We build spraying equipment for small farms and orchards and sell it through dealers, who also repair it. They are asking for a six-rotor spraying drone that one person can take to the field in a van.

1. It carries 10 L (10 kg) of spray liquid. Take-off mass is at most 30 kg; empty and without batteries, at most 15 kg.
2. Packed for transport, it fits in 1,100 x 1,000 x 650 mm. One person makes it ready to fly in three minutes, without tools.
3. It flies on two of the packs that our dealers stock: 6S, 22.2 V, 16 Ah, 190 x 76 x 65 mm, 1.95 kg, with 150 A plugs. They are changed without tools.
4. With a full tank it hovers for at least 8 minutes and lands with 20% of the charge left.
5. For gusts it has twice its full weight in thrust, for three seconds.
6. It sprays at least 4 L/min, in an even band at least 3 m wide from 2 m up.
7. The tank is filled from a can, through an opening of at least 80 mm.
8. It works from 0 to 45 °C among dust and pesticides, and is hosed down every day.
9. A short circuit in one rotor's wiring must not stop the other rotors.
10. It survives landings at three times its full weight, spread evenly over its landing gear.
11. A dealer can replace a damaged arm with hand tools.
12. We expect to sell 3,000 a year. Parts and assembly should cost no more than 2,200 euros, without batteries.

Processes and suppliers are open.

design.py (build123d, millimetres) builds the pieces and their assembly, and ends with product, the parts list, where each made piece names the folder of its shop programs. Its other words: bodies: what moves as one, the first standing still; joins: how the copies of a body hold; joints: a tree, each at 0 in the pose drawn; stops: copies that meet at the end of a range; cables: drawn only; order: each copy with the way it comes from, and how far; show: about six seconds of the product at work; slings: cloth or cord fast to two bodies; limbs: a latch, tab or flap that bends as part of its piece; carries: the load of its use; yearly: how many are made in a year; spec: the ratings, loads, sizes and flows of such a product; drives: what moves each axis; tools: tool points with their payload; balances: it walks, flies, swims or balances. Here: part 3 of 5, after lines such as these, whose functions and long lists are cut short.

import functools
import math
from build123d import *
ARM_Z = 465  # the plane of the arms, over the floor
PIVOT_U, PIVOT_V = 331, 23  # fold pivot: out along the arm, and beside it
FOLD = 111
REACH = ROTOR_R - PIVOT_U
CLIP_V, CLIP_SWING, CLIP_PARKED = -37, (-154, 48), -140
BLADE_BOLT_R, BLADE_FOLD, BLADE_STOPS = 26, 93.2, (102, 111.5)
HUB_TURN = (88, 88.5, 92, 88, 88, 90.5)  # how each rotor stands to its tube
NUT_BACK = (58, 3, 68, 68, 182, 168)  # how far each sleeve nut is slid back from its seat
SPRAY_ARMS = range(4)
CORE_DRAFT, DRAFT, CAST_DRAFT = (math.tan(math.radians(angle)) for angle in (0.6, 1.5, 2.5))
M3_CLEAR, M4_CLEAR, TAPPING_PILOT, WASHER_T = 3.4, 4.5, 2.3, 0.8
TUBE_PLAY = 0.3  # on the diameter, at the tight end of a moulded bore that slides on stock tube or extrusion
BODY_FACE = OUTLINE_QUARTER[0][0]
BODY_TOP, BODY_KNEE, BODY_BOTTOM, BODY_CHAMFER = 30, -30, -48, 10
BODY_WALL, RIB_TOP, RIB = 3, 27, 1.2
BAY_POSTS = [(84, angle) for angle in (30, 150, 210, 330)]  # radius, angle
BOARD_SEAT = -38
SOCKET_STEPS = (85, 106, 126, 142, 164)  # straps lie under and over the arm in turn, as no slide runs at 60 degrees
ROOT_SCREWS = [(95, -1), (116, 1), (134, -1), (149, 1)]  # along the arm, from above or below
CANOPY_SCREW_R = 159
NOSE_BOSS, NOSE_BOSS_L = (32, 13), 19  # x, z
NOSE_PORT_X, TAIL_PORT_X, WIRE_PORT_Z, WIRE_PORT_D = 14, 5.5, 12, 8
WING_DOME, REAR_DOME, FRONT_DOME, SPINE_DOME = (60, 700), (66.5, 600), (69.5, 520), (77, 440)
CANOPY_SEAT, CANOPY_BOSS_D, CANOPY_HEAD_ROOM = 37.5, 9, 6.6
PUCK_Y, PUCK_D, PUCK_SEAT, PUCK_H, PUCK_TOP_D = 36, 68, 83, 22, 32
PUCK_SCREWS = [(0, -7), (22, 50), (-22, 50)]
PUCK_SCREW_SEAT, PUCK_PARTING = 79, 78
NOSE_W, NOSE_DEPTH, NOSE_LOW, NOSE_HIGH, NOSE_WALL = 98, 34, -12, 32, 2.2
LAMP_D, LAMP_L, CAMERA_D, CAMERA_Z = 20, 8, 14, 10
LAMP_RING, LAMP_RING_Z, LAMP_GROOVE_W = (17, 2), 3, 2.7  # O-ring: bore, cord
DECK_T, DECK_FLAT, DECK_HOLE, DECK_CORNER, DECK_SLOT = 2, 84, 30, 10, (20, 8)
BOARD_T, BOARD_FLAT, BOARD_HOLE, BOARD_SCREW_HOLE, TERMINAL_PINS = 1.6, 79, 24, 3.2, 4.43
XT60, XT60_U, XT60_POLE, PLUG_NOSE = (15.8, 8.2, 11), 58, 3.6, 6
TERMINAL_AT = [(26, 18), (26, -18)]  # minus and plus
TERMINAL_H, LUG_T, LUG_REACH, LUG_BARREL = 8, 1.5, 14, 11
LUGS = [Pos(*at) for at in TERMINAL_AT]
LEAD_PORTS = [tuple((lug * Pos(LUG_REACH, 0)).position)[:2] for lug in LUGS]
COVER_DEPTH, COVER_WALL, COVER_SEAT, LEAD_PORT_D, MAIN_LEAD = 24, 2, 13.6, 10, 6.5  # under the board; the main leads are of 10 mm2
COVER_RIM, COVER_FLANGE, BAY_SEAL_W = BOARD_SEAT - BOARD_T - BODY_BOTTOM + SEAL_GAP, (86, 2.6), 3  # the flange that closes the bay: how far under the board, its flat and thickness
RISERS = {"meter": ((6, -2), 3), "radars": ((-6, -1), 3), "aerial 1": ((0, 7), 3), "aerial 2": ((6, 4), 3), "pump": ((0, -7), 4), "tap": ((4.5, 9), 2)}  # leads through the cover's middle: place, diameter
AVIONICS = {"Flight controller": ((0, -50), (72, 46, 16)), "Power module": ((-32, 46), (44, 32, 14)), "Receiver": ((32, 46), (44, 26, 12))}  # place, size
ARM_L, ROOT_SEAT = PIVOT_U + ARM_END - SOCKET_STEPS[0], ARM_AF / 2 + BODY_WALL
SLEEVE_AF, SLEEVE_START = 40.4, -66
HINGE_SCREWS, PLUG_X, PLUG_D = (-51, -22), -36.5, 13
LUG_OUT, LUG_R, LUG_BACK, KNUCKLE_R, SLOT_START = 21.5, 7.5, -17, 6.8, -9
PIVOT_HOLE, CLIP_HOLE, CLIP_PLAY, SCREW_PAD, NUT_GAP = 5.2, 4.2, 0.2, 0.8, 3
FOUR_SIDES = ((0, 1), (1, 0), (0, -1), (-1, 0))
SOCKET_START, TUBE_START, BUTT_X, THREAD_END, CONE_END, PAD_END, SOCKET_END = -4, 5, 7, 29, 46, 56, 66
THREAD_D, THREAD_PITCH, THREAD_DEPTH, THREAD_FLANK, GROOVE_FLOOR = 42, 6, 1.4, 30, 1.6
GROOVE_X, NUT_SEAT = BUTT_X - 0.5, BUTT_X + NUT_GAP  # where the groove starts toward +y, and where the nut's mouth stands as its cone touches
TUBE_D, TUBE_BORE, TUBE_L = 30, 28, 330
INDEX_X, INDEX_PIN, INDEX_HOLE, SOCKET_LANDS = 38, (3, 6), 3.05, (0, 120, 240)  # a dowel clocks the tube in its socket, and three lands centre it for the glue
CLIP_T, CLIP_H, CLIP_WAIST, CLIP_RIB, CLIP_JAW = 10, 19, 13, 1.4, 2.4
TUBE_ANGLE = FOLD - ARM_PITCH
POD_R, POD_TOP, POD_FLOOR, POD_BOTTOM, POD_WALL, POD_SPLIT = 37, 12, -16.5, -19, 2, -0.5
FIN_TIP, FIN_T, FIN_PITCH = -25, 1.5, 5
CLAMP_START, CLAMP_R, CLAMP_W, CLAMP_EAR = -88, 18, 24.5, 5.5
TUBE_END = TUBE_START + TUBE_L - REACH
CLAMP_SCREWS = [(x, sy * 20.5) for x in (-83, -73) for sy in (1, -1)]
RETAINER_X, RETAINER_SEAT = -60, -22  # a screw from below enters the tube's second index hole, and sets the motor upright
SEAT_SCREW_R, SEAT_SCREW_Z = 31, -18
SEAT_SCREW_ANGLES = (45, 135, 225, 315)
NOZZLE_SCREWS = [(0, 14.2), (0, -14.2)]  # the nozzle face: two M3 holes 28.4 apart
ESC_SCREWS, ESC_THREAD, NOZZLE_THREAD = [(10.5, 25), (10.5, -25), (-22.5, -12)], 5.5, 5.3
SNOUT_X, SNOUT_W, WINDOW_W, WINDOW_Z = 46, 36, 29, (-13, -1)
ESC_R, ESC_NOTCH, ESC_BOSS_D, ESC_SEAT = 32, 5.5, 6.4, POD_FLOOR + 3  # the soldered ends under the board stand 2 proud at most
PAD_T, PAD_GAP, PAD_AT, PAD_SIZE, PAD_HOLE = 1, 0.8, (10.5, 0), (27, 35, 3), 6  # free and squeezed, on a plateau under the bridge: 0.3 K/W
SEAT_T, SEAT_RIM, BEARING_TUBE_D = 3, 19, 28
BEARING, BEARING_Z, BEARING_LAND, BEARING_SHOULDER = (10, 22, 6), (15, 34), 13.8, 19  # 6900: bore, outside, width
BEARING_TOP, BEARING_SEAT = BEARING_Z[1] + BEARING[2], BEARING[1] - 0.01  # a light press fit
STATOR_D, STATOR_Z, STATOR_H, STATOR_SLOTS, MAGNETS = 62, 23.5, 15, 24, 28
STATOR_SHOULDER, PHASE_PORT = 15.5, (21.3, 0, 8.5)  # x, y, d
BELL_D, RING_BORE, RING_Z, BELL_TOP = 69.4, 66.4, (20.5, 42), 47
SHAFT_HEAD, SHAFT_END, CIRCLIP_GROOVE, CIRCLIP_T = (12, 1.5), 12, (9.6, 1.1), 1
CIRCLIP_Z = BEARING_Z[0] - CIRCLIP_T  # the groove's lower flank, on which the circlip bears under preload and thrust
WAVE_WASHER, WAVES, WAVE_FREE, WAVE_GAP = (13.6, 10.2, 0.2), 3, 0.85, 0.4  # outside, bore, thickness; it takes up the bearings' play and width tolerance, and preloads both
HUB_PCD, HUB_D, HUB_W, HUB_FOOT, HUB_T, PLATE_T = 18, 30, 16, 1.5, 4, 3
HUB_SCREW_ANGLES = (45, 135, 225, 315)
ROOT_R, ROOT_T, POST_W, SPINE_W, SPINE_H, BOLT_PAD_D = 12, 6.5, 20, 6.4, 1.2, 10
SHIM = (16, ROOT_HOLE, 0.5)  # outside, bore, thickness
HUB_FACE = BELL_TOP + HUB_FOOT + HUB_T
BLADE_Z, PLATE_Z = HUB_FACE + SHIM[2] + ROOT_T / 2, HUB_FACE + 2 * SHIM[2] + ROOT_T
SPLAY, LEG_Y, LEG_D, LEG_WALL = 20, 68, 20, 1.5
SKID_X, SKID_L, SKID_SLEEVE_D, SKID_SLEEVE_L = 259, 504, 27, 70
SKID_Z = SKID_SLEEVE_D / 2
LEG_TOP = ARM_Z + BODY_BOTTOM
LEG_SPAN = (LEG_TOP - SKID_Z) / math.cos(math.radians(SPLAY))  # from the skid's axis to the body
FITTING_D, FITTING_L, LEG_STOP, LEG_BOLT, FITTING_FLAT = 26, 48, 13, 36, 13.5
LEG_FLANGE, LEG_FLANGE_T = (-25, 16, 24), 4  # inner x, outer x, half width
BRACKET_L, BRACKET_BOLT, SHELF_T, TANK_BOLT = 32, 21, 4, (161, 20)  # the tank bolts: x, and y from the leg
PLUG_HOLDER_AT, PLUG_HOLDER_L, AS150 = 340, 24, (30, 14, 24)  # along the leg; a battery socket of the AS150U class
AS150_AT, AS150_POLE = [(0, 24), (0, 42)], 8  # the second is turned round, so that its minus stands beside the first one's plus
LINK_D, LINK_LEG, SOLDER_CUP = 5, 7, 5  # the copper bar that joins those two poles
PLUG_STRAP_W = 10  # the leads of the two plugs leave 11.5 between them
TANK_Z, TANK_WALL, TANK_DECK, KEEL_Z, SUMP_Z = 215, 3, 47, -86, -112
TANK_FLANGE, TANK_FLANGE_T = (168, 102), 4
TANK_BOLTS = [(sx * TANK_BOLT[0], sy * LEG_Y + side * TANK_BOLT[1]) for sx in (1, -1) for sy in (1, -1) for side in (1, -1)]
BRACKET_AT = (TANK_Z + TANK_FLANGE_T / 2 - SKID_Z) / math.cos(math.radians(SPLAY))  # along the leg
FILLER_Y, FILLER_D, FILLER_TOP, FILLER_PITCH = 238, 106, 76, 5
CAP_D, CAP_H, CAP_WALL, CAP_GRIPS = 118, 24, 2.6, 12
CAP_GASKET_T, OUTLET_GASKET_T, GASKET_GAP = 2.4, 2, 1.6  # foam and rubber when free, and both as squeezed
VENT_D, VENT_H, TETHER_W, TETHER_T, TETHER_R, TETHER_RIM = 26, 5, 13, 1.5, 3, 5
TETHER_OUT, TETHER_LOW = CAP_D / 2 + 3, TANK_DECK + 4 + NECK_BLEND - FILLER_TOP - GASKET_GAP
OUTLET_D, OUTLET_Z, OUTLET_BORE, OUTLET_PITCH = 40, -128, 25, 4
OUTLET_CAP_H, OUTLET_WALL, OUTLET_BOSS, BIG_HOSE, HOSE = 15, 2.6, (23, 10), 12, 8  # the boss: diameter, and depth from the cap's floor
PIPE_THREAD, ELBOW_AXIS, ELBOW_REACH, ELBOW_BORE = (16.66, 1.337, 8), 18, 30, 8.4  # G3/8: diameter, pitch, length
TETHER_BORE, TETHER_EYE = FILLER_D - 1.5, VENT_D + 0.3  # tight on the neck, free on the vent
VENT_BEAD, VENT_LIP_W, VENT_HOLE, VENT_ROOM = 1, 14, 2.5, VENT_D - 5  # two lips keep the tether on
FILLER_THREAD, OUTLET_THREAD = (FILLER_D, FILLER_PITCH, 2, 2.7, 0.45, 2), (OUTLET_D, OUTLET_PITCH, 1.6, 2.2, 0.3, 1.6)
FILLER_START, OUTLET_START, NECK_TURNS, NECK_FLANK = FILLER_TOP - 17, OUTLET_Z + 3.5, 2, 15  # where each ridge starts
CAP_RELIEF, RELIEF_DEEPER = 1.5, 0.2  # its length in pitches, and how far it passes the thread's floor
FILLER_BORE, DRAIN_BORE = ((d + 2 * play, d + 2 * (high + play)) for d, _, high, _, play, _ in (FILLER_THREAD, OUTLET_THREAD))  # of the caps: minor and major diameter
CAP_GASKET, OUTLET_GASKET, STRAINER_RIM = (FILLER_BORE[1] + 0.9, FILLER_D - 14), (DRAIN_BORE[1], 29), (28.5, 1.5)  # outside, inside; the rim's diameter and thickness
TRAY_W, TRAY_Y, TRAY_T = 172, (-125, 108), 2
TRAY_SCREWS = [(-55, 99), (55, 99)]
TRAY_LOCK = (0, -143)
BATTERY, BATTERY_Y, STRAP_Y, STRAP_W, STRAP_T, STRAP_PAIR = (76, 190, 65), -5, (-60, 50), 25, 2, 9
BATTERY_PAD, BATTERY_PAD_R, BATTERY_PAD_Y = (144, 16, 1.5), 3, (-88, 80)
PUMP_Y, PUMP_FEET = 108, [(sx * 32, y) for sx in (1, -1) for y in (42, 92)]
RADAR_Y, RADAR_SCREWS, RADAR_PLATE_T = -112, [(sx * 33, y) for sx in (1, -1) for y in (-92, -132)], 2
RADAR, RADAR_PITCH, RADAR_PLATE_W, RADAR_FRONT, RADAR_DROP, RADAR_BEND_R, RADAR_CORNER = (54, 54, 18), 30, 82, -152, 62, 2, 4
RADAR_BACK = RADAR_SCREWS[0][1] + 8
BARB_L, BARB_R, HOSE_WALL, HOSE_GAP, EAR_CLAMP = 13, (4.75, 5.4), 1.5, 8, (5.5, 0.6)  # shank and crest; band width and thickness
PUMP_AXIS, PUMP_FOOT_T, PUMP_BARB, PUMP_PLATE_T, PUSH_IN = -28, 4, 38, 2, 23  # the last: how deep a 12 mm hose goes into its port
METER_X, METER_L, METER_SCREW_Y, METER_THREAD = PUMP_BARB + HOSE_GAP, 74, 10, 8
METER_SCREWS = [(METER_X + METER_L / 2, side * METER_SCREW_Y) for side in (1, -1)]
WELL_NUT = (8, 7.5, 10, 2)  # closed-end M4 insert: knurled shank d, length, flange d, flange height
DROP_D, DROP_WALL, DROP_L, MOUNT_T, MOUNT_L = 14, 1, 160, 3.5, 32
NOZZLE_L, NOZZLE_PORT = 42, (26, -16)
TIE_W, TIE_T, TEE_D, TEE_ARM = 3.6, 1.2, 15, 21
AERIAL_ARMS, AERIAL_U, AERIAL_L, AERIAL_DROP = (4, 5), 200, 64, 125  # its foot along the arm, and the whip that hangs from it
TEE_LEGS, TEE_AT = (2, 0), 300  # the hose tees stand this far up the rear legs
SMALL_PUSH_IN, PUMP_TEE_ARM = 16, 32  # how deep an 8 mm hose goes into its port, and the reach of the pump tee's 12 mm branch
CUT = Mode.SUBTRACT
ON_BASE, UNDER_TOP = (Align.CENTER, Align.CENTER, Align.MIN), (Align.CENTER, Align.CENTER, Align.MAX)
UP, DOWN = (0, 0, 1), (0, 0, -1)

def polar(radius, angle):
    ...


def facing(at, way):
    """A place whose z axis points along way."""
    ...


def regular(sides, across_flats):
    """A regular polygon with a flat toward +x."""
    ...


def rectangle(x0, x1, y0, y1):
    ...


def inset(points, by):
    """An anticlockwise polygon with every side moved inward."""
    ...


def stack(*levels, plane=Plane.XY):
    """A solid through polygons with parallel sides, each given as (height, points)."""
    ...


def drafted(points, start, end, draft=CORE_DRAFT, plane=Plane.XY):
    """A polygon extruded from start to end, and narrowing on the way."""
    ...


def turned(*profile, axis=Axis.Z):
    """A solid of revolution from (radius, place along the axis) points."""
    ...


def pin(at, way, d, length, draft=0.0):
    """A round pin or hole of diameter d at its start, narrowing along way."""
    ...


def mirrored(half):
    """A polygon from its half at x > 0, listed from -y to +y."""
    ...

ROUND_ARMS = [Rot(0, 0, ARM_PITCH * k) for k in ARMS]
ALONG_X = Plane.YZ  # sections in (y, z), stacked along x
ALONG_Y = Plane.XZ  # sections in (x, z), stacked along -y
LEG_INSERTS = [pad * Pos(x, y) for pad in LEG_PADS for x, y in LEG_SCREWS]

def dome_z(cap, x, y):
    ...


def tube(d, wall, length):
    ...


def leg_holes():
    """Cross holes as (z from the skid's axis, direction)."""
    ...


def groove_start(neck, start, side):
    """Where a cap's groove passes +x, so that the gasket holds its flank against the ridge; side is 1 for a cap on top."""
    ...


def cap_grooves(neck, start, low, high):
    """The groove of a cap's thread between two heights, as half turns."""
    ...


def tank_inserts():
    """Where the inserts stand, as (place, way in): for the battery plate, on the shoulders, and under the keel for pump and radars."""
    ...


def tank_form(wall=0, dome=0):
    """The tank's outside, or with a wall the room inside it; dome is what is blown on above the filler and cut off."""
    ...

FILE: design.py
def tank_holes():
    """Holes drilled after blowing, as (place, way in, d, depth): those in the flange, and the outlet."""
    bolts = [((x, y, TANK_FLANGE_T / 2), DOWN, M4_CLEAR, TANK_FLANGE_T + 2) for x, y in TANK_BOLTS]
    return bolts + [((0, 0, OUTLET_Z), UP, OUTLET_BORE, TANK_WALL + 2)]


@functools.cache
def make_tank():
    with BuildPart() as tank:
        add(tank_form())
        add(tank_form(TANK_WALL), mode=CUT)
        add([pin(at, way, d, depth) for at, way, d, depth in tank_holes()], mode=CUT)
    return tank.part


def filler_cap_form(relief=True):
    """The cap without its thread; without the relief, as it is moulded. z = 0 is the underside of its top."""
    (minor, major), r, low, vent = (d / 2 for d in FILLER_BORE), CAP_D / 2, CAP_WALL - CAP_H, VENT_D / 2
    root, lead, end = major + RELIEF_DEEPER, major + RELIEF_DEEPER - minor, -CAP_RELIEF * FILLER_PITCH  # the thread is chamfered to its root at both ends
    bore = [(root, 0), (root, end), (minor, end - lead), (minor, low + lead)] if relief else [(minor - 0.3, 0), (minor - 0.1, low + lead + 0.1)]
    with BuildPart() as cap:
        add(turned((0, low), (major + 2.1, low), (major + 1.8, CAP_WALL - 1.2), (major + 0.6, CAP_WALL), (0, CAP_WALL)))
        with PolarLocations(0, CAP_GRIPS):
            add(drafted([(minor - 1, -11), (r, -5), (r, 5), (minor - 1, 11)], low, CAP_WALL - 2, DRAFT))
        add(turned((0, 0), *bore, (root, low), (0, low)), mode=CUT)
        with BuildSketch(Plane.XY.offset(CAP_WALL)) as fields:
            Circle(minor - 3.5)
            Circle(19, mode=CUT)
            with PolarLocations(minor / 2, 3, 90):
                Rectangle(minor, 19, mode=CUT)
            fillet(fields.vertices(), 4)
        extrude(amount=-0.9, mode=CUT)
        add(Pos(0, 0, CAP_WALL) * turned((0, 0), (vent, 0), (vent - 0.1, VENT_H - 0.6), (vent - 0.7, VENT_H), (0, VENT_H)))
        bead = turned((vent - 1, TETHER_T + 0.3), (vent + VENT_BEAD, TETHER_T + 0.5), (vent + VENT_BEAD, TETHER_T + 1.1), (vent - 1, VENT_H - 0.3))
        with Locations((0, 0, CAP_WALL)), PolarLocations(0, 2, 90):
            add(bead & Solid.make_box(VENT_D, VENT_LIP_W, VENT_H, Plane((0, -VENT_LIP_W / 2, 0))))
        add([pin((0, 0, 0), UP, VENT_ROOM, VENT_H, DRAFT), pin((0, 0, VENT_H), UP, VENT_HOLE, CAP_WALL)], mode=CUT)
    return cap.part


FILLER_GROOVE = groove_start(FILLER_THREAD, FILLER_START - FILLER_TOP - GASKET_GAP, 1)
OUTLET_GROOVE = groove_start(OUTLET_THREAD, OUTLET_START - OUTLET_Z + GASKET_GAP, -1)


@functools.cache
def make_filler_cap():
    """The thread is chased, as no core is screwed out here; its relief holds the gasket"""
    with BuildPart() as cap:
        add(filler_cap_form())
        for groove in cap_grooves(FILLER_THREAD, FILLER_GROOVE, CAP_WALL - CAP_H, -CAP_RELIEF * FILLER_PITCH):
            add(groove, mode=CUT)
    return cap.part


def make_flat_ring(outer, inner, thickness):
    with BuildPart() as ring:
        with BuildSketch():
            Circle(outer / 2)
            Circle(inner / 2, mode=CUT)
        extrude(amount=thickness)
    return ring.part


def make_cap_gasket():
    return make_flat_ring(*CAP_GASKET, CAP_GASKET_T)


def make_outlet_gasket():
    return make_flat_ring(*OUTLET_GASKET, OUTLET_GASKET_T)


def make_tether():
    """A soft strap from a ring on the cap's vent to a ring on the tank's neck, as it is bent in place; z as in the cap."""
    out, low = TETHER_OUT, TETHER_LOW
    with BuildPart() as tether:
        with Locations((0, 0, CAP_WALL)):
            add(make_flat_ring(VENT_D + 2 * TETHER_RIM, TETHER_EYE, TETHER_T))
        with Locations((0, 0, low)):
            add(make_flat_ring(FILLER_D + 2 * TETHER_RIM, TETHER_BORE, TETHER_T))
        with BuildSketch(Plane.YZ) as strap:
            with Locations((0, (low + CAP_WALL + TETHER_T) / 2)):
                RectangleRounded(2 * (out + TETHER_T), CAP_WALL + TETHER_T - low, TETHER_R + TETHER_T)
                RectangleRounded(2 * out, CAP_WALL - TETHER_T - low, TETHER_R, mode=CUT)
            Polygon((VENT_D / 2 + 2, 0), (VENT_D / 2 + 2, 10), (2 * out, 10), (2 * out, low - 5), (FILLER_D / 2 + 2, low - 5), (FILLER_D / 2 + 2, 0), align=None, mode=Mode.INTERSECT)
        extrude(amount=TETHER_W / 2, both=True)
    return tether.part


def outlet_cap_form(relief=True):
    """The cap without its threads; without the relief, as it is moulded. z = 0 on its floor, under the gasket."""
    (minor, major), (boss, depth), wall = (d / 2 for d in DRAIN_BORE), OUTLET_BOSS, OUTLET_WALL
    port = (PIPE_THREAD[0] - 1.5 * PIPE_THREAD[1]) / 2
    root, lead, end = major + RELIEF_DEEPER, major + RELIEF_DEEPER - minor, CAP_RELIEF * OUTLET_PITCH  # the thread is chamfered to its root at both ends
    bore = [(root, 0), (root, end), (minor, end + lead), (minor, OUTLET_CAP_H - lead)] if relief else [(minor - 0.3, 0), (minor - 0.1, OUTLET_CAP_H - lead - 0.1)]
    with BuildPart() as cap:
        add(turned((port, 0), *bore, (root, OUTLET_CAP_H), (major + wall, OUTLET_CAP_H), (major + wall - 0.3, 1 - wall), (major + wall - 1.3, -wall),
                   (boss / 2 + 2, -wall), (boss / 2 + 0.1, -wall - 2), (boss / 2, -depth), (port - 0.15, -depth)))
        with PolarLocations(major + wall, CAP_GRIPS):
            add(drafted(rectangle(-1, 1.6, -1, 1), OUTLET_CAP_H, 0, DRAFT))
    return cap.part


@functools.cache
def make_outlet_cap():
    """Screws on the sump's neck and takes the elbow in a G3/8 thread. Its own thread is chased, as no core is screwed out here"""
    with BuildPart() as cap:
        add(outlet_cap_form())
        add(pin((0, 0, 0), DOWN, PIPE_THREAD[0], OUTLET_BOSS[1]), mode=CUT)
        for groove in cap_grooves(OUTLET_THREAD, OUTLET_GROOVE, CAP_RELIEF * OUTLET_PITCH, OUTLET_CAP_H):
            add(groove, mode=CUT)
    return cap.part


def tray_slots():
    """The battery plate's slots as (x, y, length, width, angle): three pairs a side for straps, and two rows of slanted vents."""
    straps = [(side * (BATTERY[0] + STRAP_T / 2 + 0.5 - inward), y, STRAP_W + 5, 4, 90) for side in (1, -1) for y in (*STRAP_Y, BATTERY_Y) for inward in (0, STRAP_PAIR)]
    vents = [(side * 36, -82 + 17 * k, 46, 5, side * 35) for side in (1, -1) for k in range(10)]
    return straps + vents + [(0, y, 28, 3.5, 90) for y in (-70, -10, 50)]


def tray_outline():
    """The battery plate's corners as (x, y, radius), with the tongue for the lock."""
    half = [(14, TRAY_LOCK[1] - 11, 10), (20, TRAY_Y[0], 8), (TRAY_W / 2, TRAY_Y[0], 10), (TRAY_W / 2, TRAY_Y[1], 10)]
    return half + [(-x, y, r) for x, y, r in reversed(half)]


def make_battery_pad():
    with BuildPart() as pad:
        with BuildSketch():
            RectangleRounded(*BATTERY_PAD[:2], BATTERY_PAD_R)
        extrude(amount=BATTERY_PAD[2])
    return pad.part


def make_battery_plate():
    with BuildPart() as plate:
        with BuildSketch() as blank:
            Polygon(*[corner[:2] for corner in tray_outline()], align=None)
            for x, y, radius in tray_outline():
                fillet(blank.vertices().sort_by_distance((x, y, 0))[0], radius)
            for x, y, length, width, angle in tray_slots():
                with Locations((x, y)):
                    SlotOverall(length, width, rotation=angle, mode=CUT)
            with Locations(*TRAY_SCREWS, TRAY_LOCK):
                Circle(M4_CLEAR / 2, mode=CUT)
        extrude(amount=TRAY_T)
    return plate.part

def pump_plate_outline():
    """Corners as (x, y, radius), from the pump's barbs: a field under the pump's feet, and an arm to the flow meter."""
    (foot_x, front), (_, back), (meter_x, meter_y), rim = PUMP_FEET[0], PUMP_FEET[1], METER_SCREWS[0], 8
    return [(-foot_x - rim, front - rim, 6), (foot_x, front - rim, 10), (meter_x - 2 * rim, -meter_y - rim, 8), (meter_x + 2 * rim, -meter_y - rim, 8),
            (meter_x + 2 * rim, meter_y + rim, 8), (foot_x + rim, back + rim, 8), (-foot_x - rim, back + rim, 6)]


def pump_plate_holes():
    return [(M4_CLEAR, PUMP_FEET), (M3_CLEAR, METER_SCREWS)]


def make_pump_plate():
    """Lies between the pump's feet and the keel, and carries the flow meter beside the pump's inlet"""
    with BuildPart() as plate:
        with BuildSketch() as blank:
            Polygon(*[corner[:2] for corner in pump_plate_outline()], align=None)
            for x, y, radius in pump_plate_outline():
                fillet(blank.vertices().sort_by_distance((x, y, 0))[0], radius)
            for d, places in pump_plate_holes():
                with Locations(*places):
                    Circle(d / 2, mode=CUT)
        extrude(amount=PUMP_PLATE_T)
    return plate.part


def radar_bracket_holes():
    """Holes of the radar bracket's level leg, as (x, y, d)."""
    return [(x, y, M4_CLEAR) for x, y in RADAR_SCREWS] + [(side * RADAR_PITCH / 2, RADAR_Y, M3_CLEAR) for side in (1, -1)]


def make_radar_bracket():
    """An angle under the keel: the terrain radar hangs from it, the obstacle radar stands on its front; z = 0 on top."""
    t, back, r = RADAR_PLATE_T, RADAR_BACK, RADAR_BEND_R
    with BuildPart() as bracket:
        with BuildSketch(Plane.YZ) as section:
            Polygon((back, 0), (RADAR_FRONT, 0), (RADAR_FRONT, -RADAR_DROP), (RADAR_FRONT + t, -RADAR_DROP), (RADAR_FRONT + t, -t), (back, -t), align=None)
            fillet(section.vertices().sort_by_distance((RADAR_FRONT + t, -t, 0))[0], r)
            fillet(section.vertices().sort_by_distance((RADAR_FRONT, 0, 0))[0], r + t)
        extrude(amount=RADAR_PLATE_W / 2, both=True)
        fillet(bracket.edges().filter_by(Axis.Z).group_by(Axis.Y)[-1] + bracket.edges().filter_by(Axis.Y).group_by(Axis.Z)[0], RADAR_CORNER)
        add([pin((x, y, 0), DOWN, d, t) for x, y, d in radar_bracket_holes()], mode=CUT)
        add([pin((side * RADAR_PITCH / 2, RADAR_FRONT, -RADAR_DROP / 2), (0, 1, 0), M3_CLEAR, t) for side in (1, -1)], mode=CUT)
    return bracket.part


def make_nozzle_mount():
    """A flanged socket under the pod for the drop bar; z = 0 on the pod's fins."""
    with BuildPart() as mount:
        with BuildSketch():
            SlotCenterToCenter(2 * NOZZLE_SCREWS[0][1], 12, rotation=90)
            Circle(DROP_D / 2 + 4)
        extrude(amount=-MOUNT_T, taper=1.5)
        add(pin((0, 0, 0), DOWN, DROP_D + 6.5, MOUNT_L, DRAFT))
        add(pin((0, 0, -MOUNT_T), DOWN, DROP_D + TUBE_PLAY, MOUNT_L, -CORE_DRAFT), mode=CUT)
        add([pin((x, y, 0), DOWN, M3_CLEAR, MOUNT_T) for x, y in NOZZLE_SCREWS], mode=CUT)
    return mount.part


def make_drop_bar():
    with BuildPart() as bar:
        add(tube(DROP_D, DROP_WALL, DROP_L))
    return bar.part



def make_screw(d, length, kind="cap"):
    """ISO 4762 cap, ISO 7380 button or pan-head tapping screw."""
    r = d / 2
    head, high = {"cap": ({3: 2.75, 4: 3.5, 5: 4.25}.get(d), d), "button": (0.95 * d, 0.55 * d), "tapping": (2.75, 2.4)}[kind]
    crown = [(head, 0.9 * high), (head - 0.1 * high, high)] if kind == "cap" else [(head, 0.2 * high), (0.85 * head, 0.55 * high), (0.45 * head, high)]
    tip = [(0.3, -length), (r, 0.8 * d - length)] if kind == "tapping" else [(0.76 * r, -length), (r, 0.12 * d - length)]
    with BuildPart() as screw:
        add(turned((0, -length), *tip, (r, 0), (head, 0), *crown, (0, high)))
        with BuildSketch(Plane.XY.offset(high)):
            RegularPolygon(0.42 * head, 6, major_radius=False)
        extrude(amount=-0.55 * high, mode=CUT)
    return screw.part


def make_locknut(d):
    """ISO 10511."""
    flats, hexagon, high = {4: (7, 3.2, 5), 5: (8, 4.7, 6.2)}[d]
    with BuildPart() as nut:
        with BuildSketch():
            RegularPolygon(flats / 2, 6, major_radius=False)
        extrude(amount=hexagon)
        Cone(0.47 * flats, 0.4 * flats, high, align=ON_BASE)
        Cylinder(d / 2, high, align=ON_BASE, mode=CUT)
    return nut.part


def make_wave_washer():
    """At its free height, so that its crests reach into what they press on; z = 0 on its seat."""
    outer, bore, thickness = WAVE_WASHER
    middle, rise = (WAVE_GAP - thickness) / 2, (WAVE_FREE - thickness) / 2
    rims = [Edge.make_spline([(*polar(d / 2, angle), middle + rise * math.cos(math.radians(WAVES * angle))) for angle in range(0, 360, 15)], periodic=True) for d in (outer, bore)]
    with BuildPart() as washer:
        add(Solid.extrude(Face.make_surface_from_curves(*rims), (0, 0, thickness)))
    return washer.part


def make_insert(d, size):
    with BuildPart() as insert:
        Cylinder(size[0] / 2, size[1], align=UNDER_TOP)
        Cylinder(d / 2, size[1], align=UNDER_TOP, mode=CUT)
    return insert.part


def make_well_nut():
    """A closed-end insert with a knurled shank, in a blind pocket of the tank's wall; z = 0 on the tank's skin."""
    shank, length, flange, high = WELL_NUT
    with BuildPart() as nut:
        add(turned((0, -length), (shank / 2, -length), (shank / 2, 0), (flange / 2, 0), (flange / 2, high), (2, high), (2, 0.8 - length), (0, 0.8 - length)))
    return nut.part


def make_lock_screw():
    with BuildPart() as screw:
        add(turned((0, -10), (2, -10), (2, 0), (4, 0), (4, 6), (8, 6), (8, 9), (7.5, 9.5), (0, 9.5)))
    return screw.part


def make_grommet(hole, bore, flange, lip, panel=2):
    """For a panel under z = 0."""
    with BuildPart() as grommet:
        add(turned((bore / 2, lip), (flange / 2 - 1, lip), (flange / 2, 0), (hole / 2, 0), (hole / 2, -panel), (flange / 2, -panel), (flange / 2 - 1, -panel - lip), (bore / 2, -panel - lip)))
    return grommet.part


def make_lead_grommet():
    """Closed but for a tight hole for each lead."""
    with BuildPart() as grommet:
        add(make_grommet(DECK_HOLE, 0, 37, 2.2))
        for at, d in RISERS.values():
            with Locations(at):
                Cylinder(d / 2 - 0.1, DECK_HOLE, mode=CUT)
    return grommet.part


def make_carbon_tube():
    """With its two index holes, a quarter turn apart."""
    with BuildPart() as carbon:
        add(ALONG_X * tube(TUBE_D, (TUBE_D - TUBE_BORE) / 2, TUBE_L))
        add([pin((x - TUBE_START, 0, 0), way, INDEX_HOLE, TUBE_D) for x, way in ((INDEX_X, (0, 1, 0)), (REACH + RETAINER_X, DOWN))], mode=CUT)
    return carbon.part


def make_dowel(d, length):
    """ISO 2338."""
    with BuildPart() as dowel:
        Cylinder(d / 2, length, align=ON_BASE)
        chamfer(dowel.edges().filter_by(GeomType.CIRCLE), d / 10)
    return dowel.part


def make_bearing_inner():
    return make_flat_ring(BEARING_LAND, BEARING[0], BEARING[2])


def make_bearing_outer():
    return make_flat_ring(BEARING[1], BEARING_LAND + 0.1, BEARING[2])


def make_circlip():
    """DIN 471, 10 x 1."""
    inner = CIRCLIP_GROOVE[0] / 2
    with BuildPart() as ring:
        with BuildSketch():
            with Locations((0, 0.36)):
                Circle(inner + 1.44)
            with Locations((-2.7, -0.6 * inner), (2.7, -0.6 * inner)):
                Rectangle(3, 4.6, align=(Align.CENTER, Align.MAX))
            Circle(inner, mode=CUT)
            Rectangle(2.4, 3 * inner, align=(Align.CENTER, Align.MAX), mode=CUT)
            with Locations((-2.7, -6), (2.7, -6)):
                Circle(0.75, mode=CUT)
        extrude(amount=CIRCLIP_T)
    return ring.part


@functools.cache
def make_stator_core():
    r = STATOR_D / 2
    with BuildPart() as core:
        with BuildSketch():
            with PolarLocations(r - 0.6, STATOR_SLOTS):
                Rectangle(1.6, 6.4)
            with PolarLocations(r - 7, STATOR_SLOTS):
                Rectangle(13, 2.6)
            Circle(r - 12)
            Circle(r, mode=Mode.INTERSECT)
            Circle(BEARING_TUBE_D / 2 + 0.02, mode=CUT)
        extrude(amount=STATOR_H)
    return core.part


def make_windings():
    r = STATOR_D / 2
    with BuildPart() as coils:
        with PolarLocations(0, STATOR_SLOTS):
            add(drafted([(r - 11.5, -2.3), (r - 1.8, -3.4), (r - 1.8, 3.4), (r - 11.5, 2.3)], -2, STATOR_H + 2, 0))
        add(Pos(0, 0, -3) * tube(2 * r - 14, 4, 1.5))  # the phase leads that link the coils
        add(make_stator_core(), mode=CUT)
    return coils.part


def make_magnet_ring():
    with BuildPart() as ring:
        add(Pos(0, 0, RING_Z[0]) * tube(BELL_D, (BELL_D - RING_BORE) / 2, RING_Z[1] - RING_Z[0]))
        with PolarLocations(0, MAGNETS):
            add(drafted(rectangle(STATOR_D / 2 + 0.4, RING_BORE / 2 + 0.2, -2.8, 2.8), STATOR_Z, STATOR_Z + STATOR_H, 0))
    return ring.part


def make_case(length, width, height, edge=2):
    """A sealed electronics module or a battery, standing on z = 0."""
    with BuildPart() as case:
        Box(length, width, height, align=ON_BASE)
        fillet(case.edges().filter_by(Axis.Z), 2 * edge)
        chamfer(case.faces().sort_by(Axis.Z)[-1].edges(), edge / 2)
    return case.part


def make_radar():
    with BuildPart() as radar:
        add(make_case(*RADAR, 3))
        add([pin((side * RADAR_PITCH / 2, 0, 0), UP, 3, 7) for side in (1, -1)], mode=CUT)
    return radar.part


def make_puck():
    r, top = PUCK_D / 2, PUCK_TOP_D / 2
    with BuildPart() as puck:
        add(turned((0, 0), (r, 0), (r, 7), (r - 3, 11), (top + 1.5, PUCK_H - 4), (top, PUCK_H - 4), (top, PUCK_H - 0.6), (top - 0.6, PUCK_H), (0, PUCK_H)))
    return puck.part


def make_lamp():
    with BuildPart() as lamp:
        Cylinder(LAMP_D / 2, LAMP_L - 1, align=ON_BASE)
        add(Pos(0, 0, LAMP_RING_Z - LAMP_GROOVE_W / 2) * tube(LAMP_D + 2, (LAMP_D + 2 - LAMP_RING[0]) / 2, LAMP_GROOVE_W), mode=CUT)
        with Locations((0, 0, LAMP_L - 1)):
            with PolarLocations(4.6, 3, 90):
                Cone(3.8, 2, 1.6, align=ON_BASE)
    return lamp.part


def make_o_ring(bore, cord):
    with BuildPart() as ring:
        Torus((bore + cord) / 2, cord / 2)
    return ring.part


def make_camera():
    """z = 0 is the shoulder that is bonded behind the nose's window."""
    with BuildPart() as camera:
        Box(22, 22, 14, align=UNDER_TOP)
        add(turned((0, 0), (CAMERA_D / 2, 0), (CAMERA_D / 2, 8.5), (CAMERA_D / 2 - 1.5, 9.5), (4, 9.5), (3.5, 8), (0, 8.6)))
    return camera.part


def make_aerial():
    """A foot that is tied under the arm, and a whip that hangs upright from it, with the dipole in its lower half, clear of the metal; z runs along the arm, y is up."""
    r = HOSE / 2
    with BuildPart() as aerial:
        add(turned((0, 0), (r, 0), (r, AERIAL_L - 2), (r - 1.5, AERIAL_L), (0, AERIAL_L)))
        add(turned((0, 0), (r - 0.5, 0), (r - 0.5, 12), (2.5, 16), (2.5, AERIAL_DROP - AERIAL_L - 4), (r, AERIAL_DROP - AERIAL_L), (r, AERIAL_DROP - 2), (r - 1.5, AERIAL_DROP), (0, AERIAL_DROP),
                   axis=Axis((0, 0, AERIAL_L / 2), (0, -1, 0))))
    return aerial.part


def make_tail_light():
    """A lens in a raised bezel."""
    outline = mirrored([(10, -11), (15, 11)])
    with BuildPart() as light:
        add(drafted(outline, 0, 3, 0.2))
        add(drafted(inset(outline, 2.2), 3, 2.2, 0.4), mode=CUT)
    return light.part


def keyed(width, thick, key=2.5):
    """The outline of the XT family: square at the plus pole, toward +x, and bevelled at the minus pole."""
    w, t = width / 2, thick / 2
    return [(w, t), (key - w, t), (-w, t - key), (-w, key - t), (key - w, -t), (w, -t)]


def make_socket(width, thick, height):
    """A keyed two-pole socket of the XT family, open at z = 0."""
    with BuildPart() as shell:
        add(drafted(keyed(width, thick), 0, -height, 0))
        add(drafted(inset(keyed(width, thick), 0.9), 0, -PLUG_NOSE, 0), mode=CUT)
    return shell.part


def make_battery_socket():
    """With a solder cup behind each pole."""
    with BuildPart() as shell:
        add(make_socket(*AS150))
        add([pin((side * AS150_POLE, 0, -AS150[2]), UP, LINK_D + 0.2, SOLDER_CUP) for side in (1, -1)], mode=CUT)
    return shell.part


def make_plug(width, thick, height):
    with BuildPart() as shell:
        add([drafted(keyed(width, thick), 0, height, 0), drafted(inset(keyed(width, thick), 0.87), 0, -PLUG_NOSE, 0)])
    return shell.part


def make_terminal():
    """A solder terminal with an M5 thread, hanging under z = 0."""
    with BuildPart() as terminal:
        Box(12, 12, TERMINAL_H, align=UNDER_TOP)
        Cylinder(2.5, TERMINAL_H, align=UNDER_TOP, mode=CUT)
    return terminal.part


def make_lug():
    """A right-angled cable lug for M5; z = 0 on its terminal."""
    with BuildPart() as lug:
        with BuildSketch():
            with Locations((LUG_REACH / 2, 0)):
                SlotCenterToCenter(LUG_REACH, 12)
            Circle(2.65, mode=CUT)
        extrude(amount=-LUG_T)
        add(pin((LUG_REACH, 0, 0), DOWN, 8, LUG_BARREL))
    return lug.part


def make_strap():
    """Hook-and-loop webbing round both batteries and the plate; z = 0 on the tank."""
    wide, high = 2 * BATTERY[0] + 1, STRAP_T + TRAY_T + BATTERY_PAD[2] + BATTERY[2]
    with BuildPart() as strap:
        with BuildSketch(ALONG_Y):
            with Locations((0, (high + STRAP_T) / 2)):
                RectangleRounded(wide + 2 * STRAP_T, high + STRAP_T, STRAP_T + 0.5)
                RectangleRounded(wide, high - STRAP_T, 0.5, mode=CUT)
        extrude(amount=STRAP_W / 2, both=True)
    return strap.part


def make_plug_strap():
    """Hook-and-loop webbing over the plug holder and under both battery plugs; z as in the holder."""
    wide, high = AS150[0] + 6.5, PLUG_HOLDER_L + AS150[2]
    with BuildPart() as strap:
        with BuildSketch(ALONG_Y):
            with Locations((0, (PLUG_HOLDER_L - AS150[2]) / 2)):
                RectangleRounded(wide + 2 * STRAP_T, high + 2 * STRAP_T, STRAP_T + 0.5)
                RectangleRounded(wide, high, 0.5, mode=CUT)
        extrude(amount=PLUG_STRAP_W / 2, both=True)
    return strap.part


def make_pump():
    """126 x 76 x 52, hanging from its feet at z = 0; the head with its two barbs is at -y."""
    shank, crest = BARB_R
    with BuildPart() as pump:
        add(pin((0, 38, PUMP_AXIS), (0, 1, 0), 48, 73))
        with BuildSketch(ALONG_Y.offset(-38)):
            with Locations((0, PUMP_AXIS)):
                RectangleRounded(48, 48, 10)
        extrude(amount=50)
        with BuildSketch():
            for y in {y for _, y in PUMP_FEET}:
                with Locations((0, y)):
                    SlotOverall(76, 12)
            with Locations(*PUMP_FEET):
                Circle(M4_CLEAR / 2, mode=CUT)
        extrude(amount=-PUMP_FOOT_T)
        for y in {y for _, y in PUMP_FEET}:
            add(drafted(rectangle(-14, 14, y - 5, y + 5), 0, PUMP_AXIS, 0))
        for side in (1, -1):
            add(turned((0, 0), (shank, 0), (shank, PUMP_BARB - 5), (crest, PUMP_BARB - 5), (shank - 0.4, PUMP_BARB), (0, PUMP_BARB), axis=Axis((0, 0, PUMP_AXIS), (side, 0, 0))))
        with BuildSketch(ALONG_Y.offset(12)):  # the valve domes on the head's face
            with Locations((0, PUMP_AXIS + 11)):
                SlotOverall(28, 13)
            with Locations((-7.5, PUMP_AXIS - 2), (7.5, PUMP_AXIS - 2)):
                SlotOverall(28, 8, rotation=90)
            with Locations((7.5, PUMP_AXIS - 11)):
                Circle(6)
        extrude(amount=3)
        for x, z in ((0, -20), (-17, -1), (17, -1), (-19, 18), (19, 18)):  # the head's five screws
            add(turned((0, 0), (3, 0), (3, 1), (1.8, 2), (0, 2), axis=Axis((x, -12, PUMP_AXIS + z), (0, -1, 0))))
        add(pin((-PUMP_BARB, 0, PUMP_AXIS), (1, 0, 0), 7, 2 * PUMP_BARB), mode=CUT)
    return pump.part


def make_elbow():
    """A swivelling push-in elbow, G3/8 to 12 mm, with its port along x; z = 0 on its seat."""
    d, _, length = PIPE_THREAD
    with BuildPart() as elbow:
        add(turned((0, length), (d / 2 - 0.8, length), (d / 2, length - 0.8), (d / 2, 0), (9, 0), (9, -6), (10.5, -6), (10.5, -ELBOW_AXIS - 7), (7, -ELBOW_AXIS - 10.5), (0, -ELBOW_AXIS - 10.5)))
        add(drafted(regular(6, 20), 0, -6, 0))
        add(turned((0, 0), (10, 0), (10, ELBOW_REACH - 3), (7, ELBOW_REACH - 3), (7, ELBOW_REACH - 2), (8, ELBOW_REACH - 2), (8, ELBOW_REACH), (0, ELBOW_REACH), axis=Axis((0, 0, -ELBOW_AXIS), (1, 0, 0))))
        add([pin((0, 0, length), DOWN, ELBOW_BORE, length + ELBOW_AXIS + 4.5), pin((0, 0, -ELBOW_AXIS), (1, 0, 0), ELBOW_BORE - 0.2, ELBOW_REACH),
             pin((ELBOW_REACH, 0, -ELBOW_AXIS), (-1, 0, 0), BIG_HOSE - 0.3, PUSH_IN)], mode=CUT)
    return elbow.part


def make_flow_meter():
    """Along x, with a 12 mm push-in port at each end, and two tapped feet as high as the pump's."""
    with BuildPart() as meter:
        add(pin((0, 0, 0), (1, 0, 0), 20, METER_L))
        add(pin((METER_L / 2, 0, -13), UP, 32, 26))
        for _, y in METER_SCREWS:
            add(pin((METER_L / 2, y, 0), UP, 9, -PUMP_AXIS))
            add(pin((METER_L / 2, y, -PUMP_AXIS), DOWN, 3, METER_THREAD), mode=CUT)
        add([pin((0, 0, 0), (1, 0, 0), BIG_HOSE - 0.3, PUSH_IN), pin((METER_L, 0, 0), (-1, 0, 0), BIG_HOSE - 0.3, PUSH_IN), pin((0, 0, 0), (1, 0, 0), 8.5, METER_L)], mode=CUT)
    return meter.part


def hose_on_barb(axis, length):
    """A hose's end, stretched over one of the pump's barbs; the axis starts at the barb's tip and points away from the pump."""
    r, (shank, crest) = BIG_HOSE / 2, BARB_R
    inside = [(shank - 0.1, -BARB_L), (shank - 0.1, -6), (crest - 0.2, -5), (r - HOSE_WALL - 0.1, 0), (r - HOSE_WALL, 2), (r - HOSE_WALL, length)]
    return turned(*inside, *[(x + HOSE_WALL, s) for x, s in reversed(inside)], axis=axis)


def make_suction_hose():
    """From the elbow round to the flow meter's inlet; placed as the elbow."""
    r, start = BIG_HOSE / 2, Vector(ELBOW_REACH - PUSH_IN, 0, -ELBOW_AXIS)
    inlet = Vector(METER_X + METER_L, PUMP_Y, KEEL_Z - WELL_NUT[3] - PUMP_PLATE_T + PUMP_AXIS - (OUTLET_Z - GASKET_GAP - OUTLET_BOSS[1]))
    bend_x = inlet.X + 6
    with BuildPart() as hose:
        with BuildLine() as way:
            Line(start, (bend_x, 0, start.Z))
            TangentArc((bend_x, 0, start.Z), (bend_x, inlet.Y, inlet.Z), tangent=(1, 0, 0))
            Line((bend_x, inlet.Y, inlet.Z), inlet - (PUSH_IN, 0, 0))
        with BuildSketch(Plane(start, z_dir=(1, 0, 0))):
            Circle(r)
            Circle(r - HOSE_WALL, mode=CUT)
        sweep(path=way.line)
    return hose.part


def make_pressure_hose():
    """From one of the pump's barbs into a push-in port; z = 0 at the barb's tip."""
    with BuildPart() as hose:
        add(hose_on_barb(Axis.Z, HOSE_GAP + PUSH_IN))
    return hose.part


def make_ear_clamp():
    """As it is pinched shut."""
    (width, band), r = EAR_CLAMP, BARB_R[0] + HOSE_WALL - 0.3
    with BuildPart() as clamp:
        with BuildSketch():
            Circle(r + band)
            with Locations((r + 1.5, 0)):
                Rectangle(3, 5)
                Rectangle(3 - 2 * band, 5 - 2 * band, mode=CUT)
            Circle(r, mode=CUT)
        extrude(amount=width)
    return clamp.part


def make_breather():
    """A duckbill valve: it lets air in as the tank empties, and shuts against a splash; z = 0 on top of its flange."""
    with BuildPart() as valve:
        Cylinder(VENT_ROOM / 2 + 0.2, 3, align=UNDER_TOP)
        add(stack((-3, rectangle(-5, 5, -4, 4)), (-12, rectangle(-5, 5, -1.1, 1.1))))
        add(stack((0, rectangle(-4, 4, -3.8, 3.8)), (-12, rectangle(-4, 4, -0.3, 0.3))), mode=CUT)
    return valve.part


def make_strainer():
    """A mesh thimble whose rim is caught between the neck and the cap's floor, inside the gasket."""
    r, (rim, thick) = OUTLET_BORE / 2 - 0.6, STRAINER_RIM
    with BuildPart() as strainer:
        add(turned((r - 0.6, 0), (rim / 2, 0), (rim / 2, thick), (r, thick), (r - 1, 26), (r - 1.6, 26)))
        with Locations((0, 0, 25.4)):
            Cylinder(r - 1.2, 0.6, align=ON_BASE)
            with GridLocations(4, 4, 4, 4):
                Cylinder(1.4, 0.6, align=ON_BASE, mode=CUT)
    return strainer.part


def make_hose_tee(branch=HOSE, reach=TEE_ARM, grip=SMALL_PUSH_IN):
    """A push-in tee: the run along z, the branch along +y."""
    r = TEE_D / 2
    with BuildPart() as tee:
        for way in (UP, DOWN):
            add(turned((0, 0), (r - 1, 0), (r - 1, 7), (r, 8), (r, TEE_ARM - 3), (5.5, TEE_ARM - 3), (5.5, TEE_ARM - 1.5), (7, TEE_ARM - 1.5), (7, TEE_ARM), (0, TEE_ARM), axis=Axis((0, 0, 0), way)))
        add(turned((0, 0), (r - 1.5, 0), (r - 1.5, 8), (branch / 2 + 3, 9), (branch / 2 + 3, reach), (0, reach), axis=Axis.Y))
        add([pin((0, 0, -TEE_ARM), UP, 6, 2 * TEE_ARM), pin((0, 0, 0), (0, 1, 0), 5.8, reach), pin((0, reach, 0), (0, -1, 0), branch - 0.3, grip)], mode=CUT)
    return tee.part


def make_nozzle_body():
    """With a plug for the drop bar, the hose port toward -x and the drip valve toward +y; z = 0 at the bar's end."""
    with BuildPart() as nozzle:
        add(turned((0, 14), (DROP_D / 2 - DROP_WALL - 0.5, 14), (DROP_D / 2 - DROP_WALL - 0.05, 13), (DROP_D / 2 - DROP_WALL - 0.05, 0), (9, 0), (10, -4), (10, -30), (8, -30), (8, -NOZZLE_L), (0, -NOZZLE_L)))
        add(pin((0, 0, NOZZLE_PORT[1]), (-1, 0, 0), 15, NOZZLE_PORT[0]))
        add(turned((0, 0), (8.5, 0), (8.5, 14), (12.5, 14), (12.5, 26), (9, 27), (6, 33), (0, 33), axis=Axis((0, 0, NOZZLE_PORT[1]), (0, 1, 0))))
        add([pin((0, 0, NOZZLE_PORT[1]), (-1, 0, 0), 6, NOZZLE_PORT[0]), pin((0, 0, -NOZZLE_L), UP, 6.4, NOZZLE_L + NOZZLE_PORT[1] + 4)], mode=CUT)
    return nozzle.part


def make_nozzle_tip():
    """The bayonet cap with its 110 degree fan tip; z as in the nozzle body."""
    with BuildPart() as tip:
        add(turned((8, -32), (12, -32), (12, -NOZZLE_L - 3), (6, -NOZZLE_L - 6), (4.5, -NOZZLE_L - 12), (0.7, -NOZZLE_L - 12), (3, -NOZZLE_L), (8, -NOZZLE_L)))
        with Locations((0, 0, -NOZZLE_L - 2)):
            with PolarLocations(14.5, 2):
                Box(7, 4, 11, align=ON_BASE)
    return tip.part


def make_tie(held, eye_d, eye_at):
    """A cable tie drawn round a section (a diameter or a polygon) and a hose or tee beside it, at +x."""
    with BuildSketch() as inside:
        if isinstance(held, list):
            Polygon(*held[1:-1], *[(eye_at + x, y) for x, y in (polar(eye_d / 2 + 0.3, angle) for angle in (-55, -20, 20, 55))], align=None)
        else:
            lean = math.degrees(math.acos((held - eye_d) / 2 / eye_at))
            Circle(held / 2)
            with Locations((eye_at, 0)):
                Circle(eye_d / 2)
            Polygon(polar(held / 2, lean), polar(held / 2, -lean), *[(eye_at + x, y) for x, y in (polar(eye_d / 2, -lean), polar(eye_d / 2, lean))], align=None)
    loop = inside.face().outer_wire()
    with BuildPart() as tie:
        extrude(Face(loop.offset_2d(TIE_T), [loop]), amount=TIE_W / 2, both=True)
        with Locations((eye_at + eye_d / 2 + 0.6, 0, 0)):
            Box(4.6, 6.4, 6.2, align=(Align.MIN, Align.CENTER, Align.CENTER))
    return tie.part


# ======================================================================= Where the copies stand

BODY, TANK = Pos(0, 0, ARM_Z), Pos(0, 0, TANK_Z)
ROOTS = [turn * BODY for turn in ROUND_ARMS]
HINGES = [root * Pos(PIVOT_U, 0, 0) for root in ROOTS]
FOLDED = [hinge * Pos(0, PIVOT_V, 0) * Rot(0, 0, FOLD) * Pos(0, -PIVOT_V, 0) for hinge in HINGES]
PODS = [arm * Pos(REACH, 0, 0) for arm in FOLDED]
ROTORS = [pod * Rot(0, 0, turn) for pod, turn in zip(PODS, HUB_TURN)]
BLADE_BOLTS = [[rotor * Rot(0, 0, turn) * Pos(BLADE_BOLT_R, 0, 0) for turn in (0, 180)] for rotor in ROTORS]
BLADES = [[bolt * Pos(0, 0, BLADE_Z) * Rot(0, 0, side * BLADE_FOLD) for bolt, side in zip(bolts, (1, -1))] for bolts in BLADE_BOLTS]
CLIPS = [hinge * Pos(0, CLIP_V, 0) * Rot(0, 0, TUBE_ANGLE - 90) for hinge in HINGES]
SKIDS = [Rot(0, 0, turn) * Pos(SKID_X, 0, SKID_Z) * Rot(0, -SPLAY, 0) for turn in (0, 180)]
LEGS = [skid * Pos(0, side * LEG_Y, 0) for skid, sides in zip(SKIDS, ((1, -1), (-1, 1))) for side in sides]  # right rear, right front, left rear, left front
NOSE = BODY * Pos(0, -BODY_FACE, 0) * Rot(90, 0, 0)
BOARD, DECK = BODY * Pos(0, 0, BOARD_SEAT - BOARD_T), BODY * Pos(0, 0, RIB_TOP)
HOLDER = LEGS[0] * Pos(0, 0, PLUG_HOLDER_AT)
CAP = TANK * Pos(0, FILLER_Y, FILLER_TOP + GASKET_GAP)
OUTLET = TANK * Pos(0, 0, OUTLET_Z - GASKET_GAP)
ELBOW = OUTLET * Pos(0, 0, -OUTLET_BOSS[1])
TRAY = TANK * Pos(0, 0, TANK_DECK + WELL_NUT[3])
KEEL = TANK * Pos(0, 0, KEEL_Z - WELL_NUT[3])
PUMP = KEEL * Pos(0, PUMP_Y, -PUMP_PLATE_T)
METER = PUMP * Pos(METER_X, 0, PUMP_AXIS)
NOZZLES = [PODS[k] * Pos(0, 0, FIN_TIP - MOUNT_T - DROP_L) for k in SPRAY_ARMS]
TEE_X = (LEG_D + TEE_D) / 2
TEES = [LEGS[leg] * Pos(TEE_X, 0, TEE_AT) * Rot(0, 0, turn) for leg, turn in zip(TEE_LEGS, (0, 180))]
BARBS = [PUMP * facing((side * PUMP_BARB, 0, PUMP_AXIS), (side, 0, 0)) for side in (1, -1)]  # inlet, outlet
PUMP_TEE = PUMP * Pos(-PUMP_BARB - HOSE_GAP - PUMP_TEE_ARM, 0, PUMP_AXIS) * Rot(-90, 0, 0) * Rot(0, 0, -90)
FLIP, OUTWARD, HANGING = Rot(180, 0, 0), ALONG_X.location, Rot(0, 90, 0)
ARM_PLUGS = [root * Pos(XT60_U, 0, BOARD_SEAT + XT60[2]) * Rot(0, 0, 90) for root in ROOTS]
BATTERY_PLUGS = [HOLDER * Pos(*at) * Rot(0, 0, turn) * FLIP for at, turn in zip(AS150_AT, (0, 180))]
CROSS_BOLTS = [leg * facing((0, 0, z), way) for leg in LEGS for z, way in [(0, (1, 0, 0)), *leg_holes()]]


def screwed(travel):
    """How far a sleeve nut turns on that way along its tube."""
    return 360 * travel / THREAD_PITCH


PLACES = {
    "Body": [BODY], "Canopy seal": [BODY * Pos(0, 0, BODY_TOP)], "Canopy": [BODY], "Puck base": [BODY], "Satellite puck": [BODY * Pos(0, PUCK_Y, PUCK_SEAT)],
    "Canopy screw": [root * Pos(CANOPY_SCREW_R, 0, CANOPY_SEAT) for root in ROOTS],
    "Puck screw": [BODY * Pos(x, y, PUCK_SCREW_SEAT - 2 * bool(k)) for k, (x, y) in enumerate(PUCK_SCREWS)],
    "Small insert": [root * Pos(CANOPY_SCREW_R, 0, BODY_TOP) for root in ROOTS] + [DECK * Pos(*polar(*post)) for post in BAY_POSTS]
    + [BOARD * Pos(*polar(*post), BOARD_T) * FLIP for post in BAY_POSTS],
    "Leg insert": [Pos(0, 0, LEG_TOP) * place * FLIP for place in LEG_INSERTS],
    "Nose housing": [NOSE], "Camera": [NOSE * Pos(0, CAMERA_Z, NOSE_DEPTH - 2 - NOSE_WALL)],
    "Nose screw": [NOSE * Pos(side * NOSE_BOSS[0], NOSE_BOSS[1], NOSE_BOSS_L + NOSE_WALL) for side in (1, -1)],
    "Lamp": [NOSE * Pos(side * NOSE_BOSS[0], NOSE_BOSS[1], NOSE_DEPTH - LAMP_L) for side in (1, -1)],
    "Tail light": [BODY * Pos(0, BODY_FACE - DRAFT * (BODY_TOP - WIRE_PORT_Z), WIRE_PORT_Z) * Rot(0, 0, 180) * Rot(90 + math.degrees(math.atan(DRAFT)), 0, 0)],
    "Nose grommet": [BODY * facing((NOSE_PORT_X, DRAFT * (BODY_TOP - WIRE_PORT_Z) - BODY_FACE, WIRE_PORT_Z), (0, -1, -DRAFT))],
    "Canopy grommet": [BODY * facing((0, PUCK_Y, dome_z(SPINE_DOME, 0, PUCK_Y)), (0, PUCK_Y, SPINE_DOME[1]))],
    "Deck": [DECK], "Deck screw": [DECK * Pos(*polar(*post), DECK_T) for post in BAY_POSTS],
    **{name: [DECK * Pos(*at, DECK_T)] for name, (at, _) in AVIONICS.items()},
    "Distribution board": [BOARD], "Board cover": [BOARD], "Bay seal": [BOARD * Pos(0, 0, -COVER_RIM)],
    "Cover screw": [BOARD * Pos(*polar(*post), -COVER_SEAT) * FLIP for post in BAY_POSTS],
    "Large grommet": [DECK * Pos(0, 0, DECK_T)], "Lead grommet": [BOARD * Pos(0, 0, COVER_WALL - COVER_DEPTH)],
    "Small grommet": [BOARD * Pos(*at, COVER_WALL - COVER_DEPTH) for at in LEAD_PORTS],
    "Terminal": [BOARD * Pos(*at) for at in TERMINAL_AT], "Cable lug": [BOARD * Pos(0, 0, -TERMINAL_H) * lug for lug in LUGS],
    "Terminal screw": [BOARD * Pos(*at, -TERMINAL_H - LUG_T) * FLIP for at in TERMINAL_AT],
    "Arm socket": ARM_PLUGS, "Arm plug": ARM_PLUGS,
    # arms
    "Inner arm": [root * Pos(SOCKET_STEPS[0], 0, 0) for root in ROOTS], "Collar": [root * Pos(BODY_FACE, 0, 0) * OUTWARD for root in ROOTS],
    "Root plug": [root * Pos(SOCKET_STEPS[0], 0, 0) * OUTWARD for root in ROOTS],
    "Root screw": [root * facing((u, 0, side * ROOT_SEAT), (0, 0, side)) for root in ROOTS for u, side in ROOT_SCREWS],
    "Fixed hinge": HINGES,
    "Hinge screw": [hinge * facing((x, y * (SLEEVE_AF / 2 + SCREW_PAD), z * SLEEVE_AF / 2), (0, y, z)) for hinge in HINGES for x in HINGE_SCREWS for y, z in FOUR_SIDES],
    "Pivot bolt": [hinge * Pos(0, PIVOT_V, LUG_OUT) for hinge in HINGES], "Pivot nut": [hinge * Pos(0, PIVOT_V, -LUG_OUT) * FLIP for hinge in HINGES],
    "Clip": CLIPS, "Clip bolt": [clip * Pos(0, 0, CLIP_H) for clip in CLIPS], "Clip nut": [clip * Pos(0, 0, -CLIP_H) * FLIP for clip in CLIPS],
    "Tube socket": FOLDED, "Carbon tube": [arm * Pos(TUBE_START, 0, 0) for arm in FOLDED],
    "Index pin": [arm * facing((INDEX_X, TUBE_BORE / 2 - 1.5, 0), (0, 1, 0)) for arm in FOLDED], "Retainer screw": [pod * Pos(RETAINER_X, 0, RETAINER_SEAT) * FLIP for pod in PODS],
    "Sleeve nut": [arm * Pos(NUT_SEAT + back, 0, 0) * OUTWARD * Rot(0, 0, screwed(back)) for arm, back in zip(FOLDED, NUT_BACK)],

    # power units
    "Pod": PODS, "Clamp cap": PODS, "Clamp screw": [pod * Pos(x, y, CLAMP_EAR - POD_SPLIT) for pod in PODS for x, y in CLAMP_SCREWS],
    "Lens": [pod * Pos(SNOUT_X, 0, sum(WINDOW_Z) / 2) * OUTWARD for pod in PODS],
    "Thermal pad": [pod * Pos(0, 0, ESC_SEAT - PAD_GAP) for pod in PODS], "Controller board": [pod * Pos(0, 0, ESC_SEAT) for pod in PODS],
    "Controller screw": [pod * Pos(x, y, ESC_SEAT + BOARD_T) for pod in PODS for x, y in ESC_SCREWS],
    "Motor seat": PODS, "Seat screw": [pod * Pos(*polar(SEAT_SCREW_R, angle), SEAT_SCREW_Z) * FLIP for pod in PODS for angle in SEAT_SCREW_ANGLES],
    "Phase grommet": [pod * Pos(*PHASE_PORT[:2], POD_TOP + SEAT_T) for pod in PODS], "Wire plug": [pod * Pos(TUBE_END, 0, 0) * OUTWARD for pod in PODS],
    "Stator core": [pod * Pos(0, 0, STATOR_Z) for pod in PODS], "Windings": [pod * Pos(0, 0, STATOR_Z) for pod in PODS],
    "Bearing outer": [pod * Pos(0, 0, z) for pod in PODS for z in BEARING_Z], "Bearing inner": [pod * Pos(0, 0, z) for pod in PODS for z in BEARING_Z],
    "Bell": ROTORS, "Magnet ring": ROTORS, "Shaft": ROTORS, "Circlip": [rotor * Pos(0, 0, CIRCLIP_Z) for rotor in ROTORS],
    "Wave washer": [rotor * Pos(0, 0, BEARING_TOP) for rotor in ROTORS],
    "Hub": [rotor * Pos(0, 0, BELL_TOP) for rotor in ROTORS], "Hub plate": [rotor * Pos(0, 0, PLATE_Z) for rotor in ROTORS],
    "Hub screw": [rotor * Pos(*polar(HUB_PCD / 2, angle), PLATE_Z + PLATE_T) for rotor in ROTORS for angle in HUB_SCREW_ANGLES],
    "Blade bolt": [bolt * Pos(0, 0, PLATE_Z + PLATE_T + SPINE_H) for bolts in BLADE_BOLTS for bolt in bolts],
    "Blade bush": [bolt * Pos(0, 0, HUB_FACE) for bolts in BLADE_BOLTS for bolt in bolts],
    "Blade shim": [bolt * Pos(0, 0, z) for bolts in BLADE_BOLTS for z in (HUB_FACE, PLATE_Z - SHIM[2]) for bolt in bolts],
    "Blade CCW": [blade for pair in BLADES[0::2] for blade in pair], "Blade CW": [blade for pair in BLADES[1::2] for blade in pair],
    # landing gear
    "Leg socket": [leg * Pos(0, 0, LEG_SPAN) for leg in LEGS], "Leg": LEGS, "Skid tee": LEGS, "Tank bracket": [leg * Pos(0, 0, BRACKET_AT) for leg in LEGS],
    "Leg screw": [Pos(0, 0, LEG_TOP - LEG_FLANGE_T) * place * FLIP for place in LEG_INSERTS],
    "Cross bolt": [place * Pos(0, 0, FITTING_FLAT) for place in CROSS_BOLTS], "Cross nut": [place * Pos(0, 0, -FITTING_FLAT) * FLIP for place in CROSS_BOLTS],
    "Skid": [skid * Rot(90, 0, 0) for skid in SKIDS],
    "Skid sleeve": [skid * facing((0, side * (SKID_L / 2 + 3), 0), (0, -side, 0)) for skid in SKIDS for side in (1, -1)],
    "Plug holder": [HOLDER], "Battery socket": BATTERY_PLUGS, "Battery plug": BATTERY_PLUGS, "Series link": [HOLDER * Pos(AS150_POLE, 0, AS150[2] - SOLDER_CUP)],
    "Plug strap": [HOLDER * Pos(0, (AS150_AT[0][1] + AS150_AT[1][1]) / 2, 0)],
    # tank and spray system
    "Tank": [TANK], "Filler ring": [TANK * Pos(0, FILLER_Y)], "Outlet ring": [TANK], "Filler cap": [CAP], "Cap gasket": [CAP * Pos(0, 0, -CAP_GASKET_T)], "Tether": [CAP], "Breather": [CAP * Pos(0, 0, VENT_H)],
    "Tank bolt": [TANK * Pos(x, y, TANK_FLANGE_T / 2 + SHELF_T) for x, y in TANK_BOLTS],
    "Tank washer": [TANK * Pos(x, y, -TANK_FLANGE_T / 2) * FLIP for x, y in TANK_BOLTS],
    "Tank nut": [TANK * Pos(x, y, -TANK_FLANGE_T / 2 - WASHER_T) * FLIP for x, y in TANK_BOLTS],
    "Well nut": [TANK * facing(at, -Vector(way)) for at, way in tank_inserts()],
    "Outlet cap": [OUTLET], "Strainer": [OUTLET], "Outlet gasket": [OUTLET], "Elbow": [ELBOW], "Flow meter": [METER],
    "Pump plate": [PUMP], "Meter screw": [PUMP * Pos(x, y, PUMP_PLATE_T) for x, y in METER_SCREWS],
    "Pump": [PUMP], "Pump screw": [PUMP * Pos(x, y, -PUMP_FOOT_T) * FLIP for x, y in PUMP_FEET],
    "Radar bracket": [KEEL], "Bracket screw": [KEEL * Pos(x, y, -RADAR_PLATE_T) * FLIP for x, y in RADAR_SCREWS],
    "Radar": [KEEL * Pos(0, RADAR_Y, -RADAR_PLATE_T) * FLIP, KEEL * Pos(0, RADAR_FRONT, -RADAR_DROP / 2) * Rot(90, 0, 0)],
    "Battery plate": [TRAY], "Plate screw": [TRAY * Pos(x, y, TRAY_T) for x, y in TRAY_SCREWS], "Lock screw": [TRAY * Pos(*TRAY_LOCK, TRAY_T)],
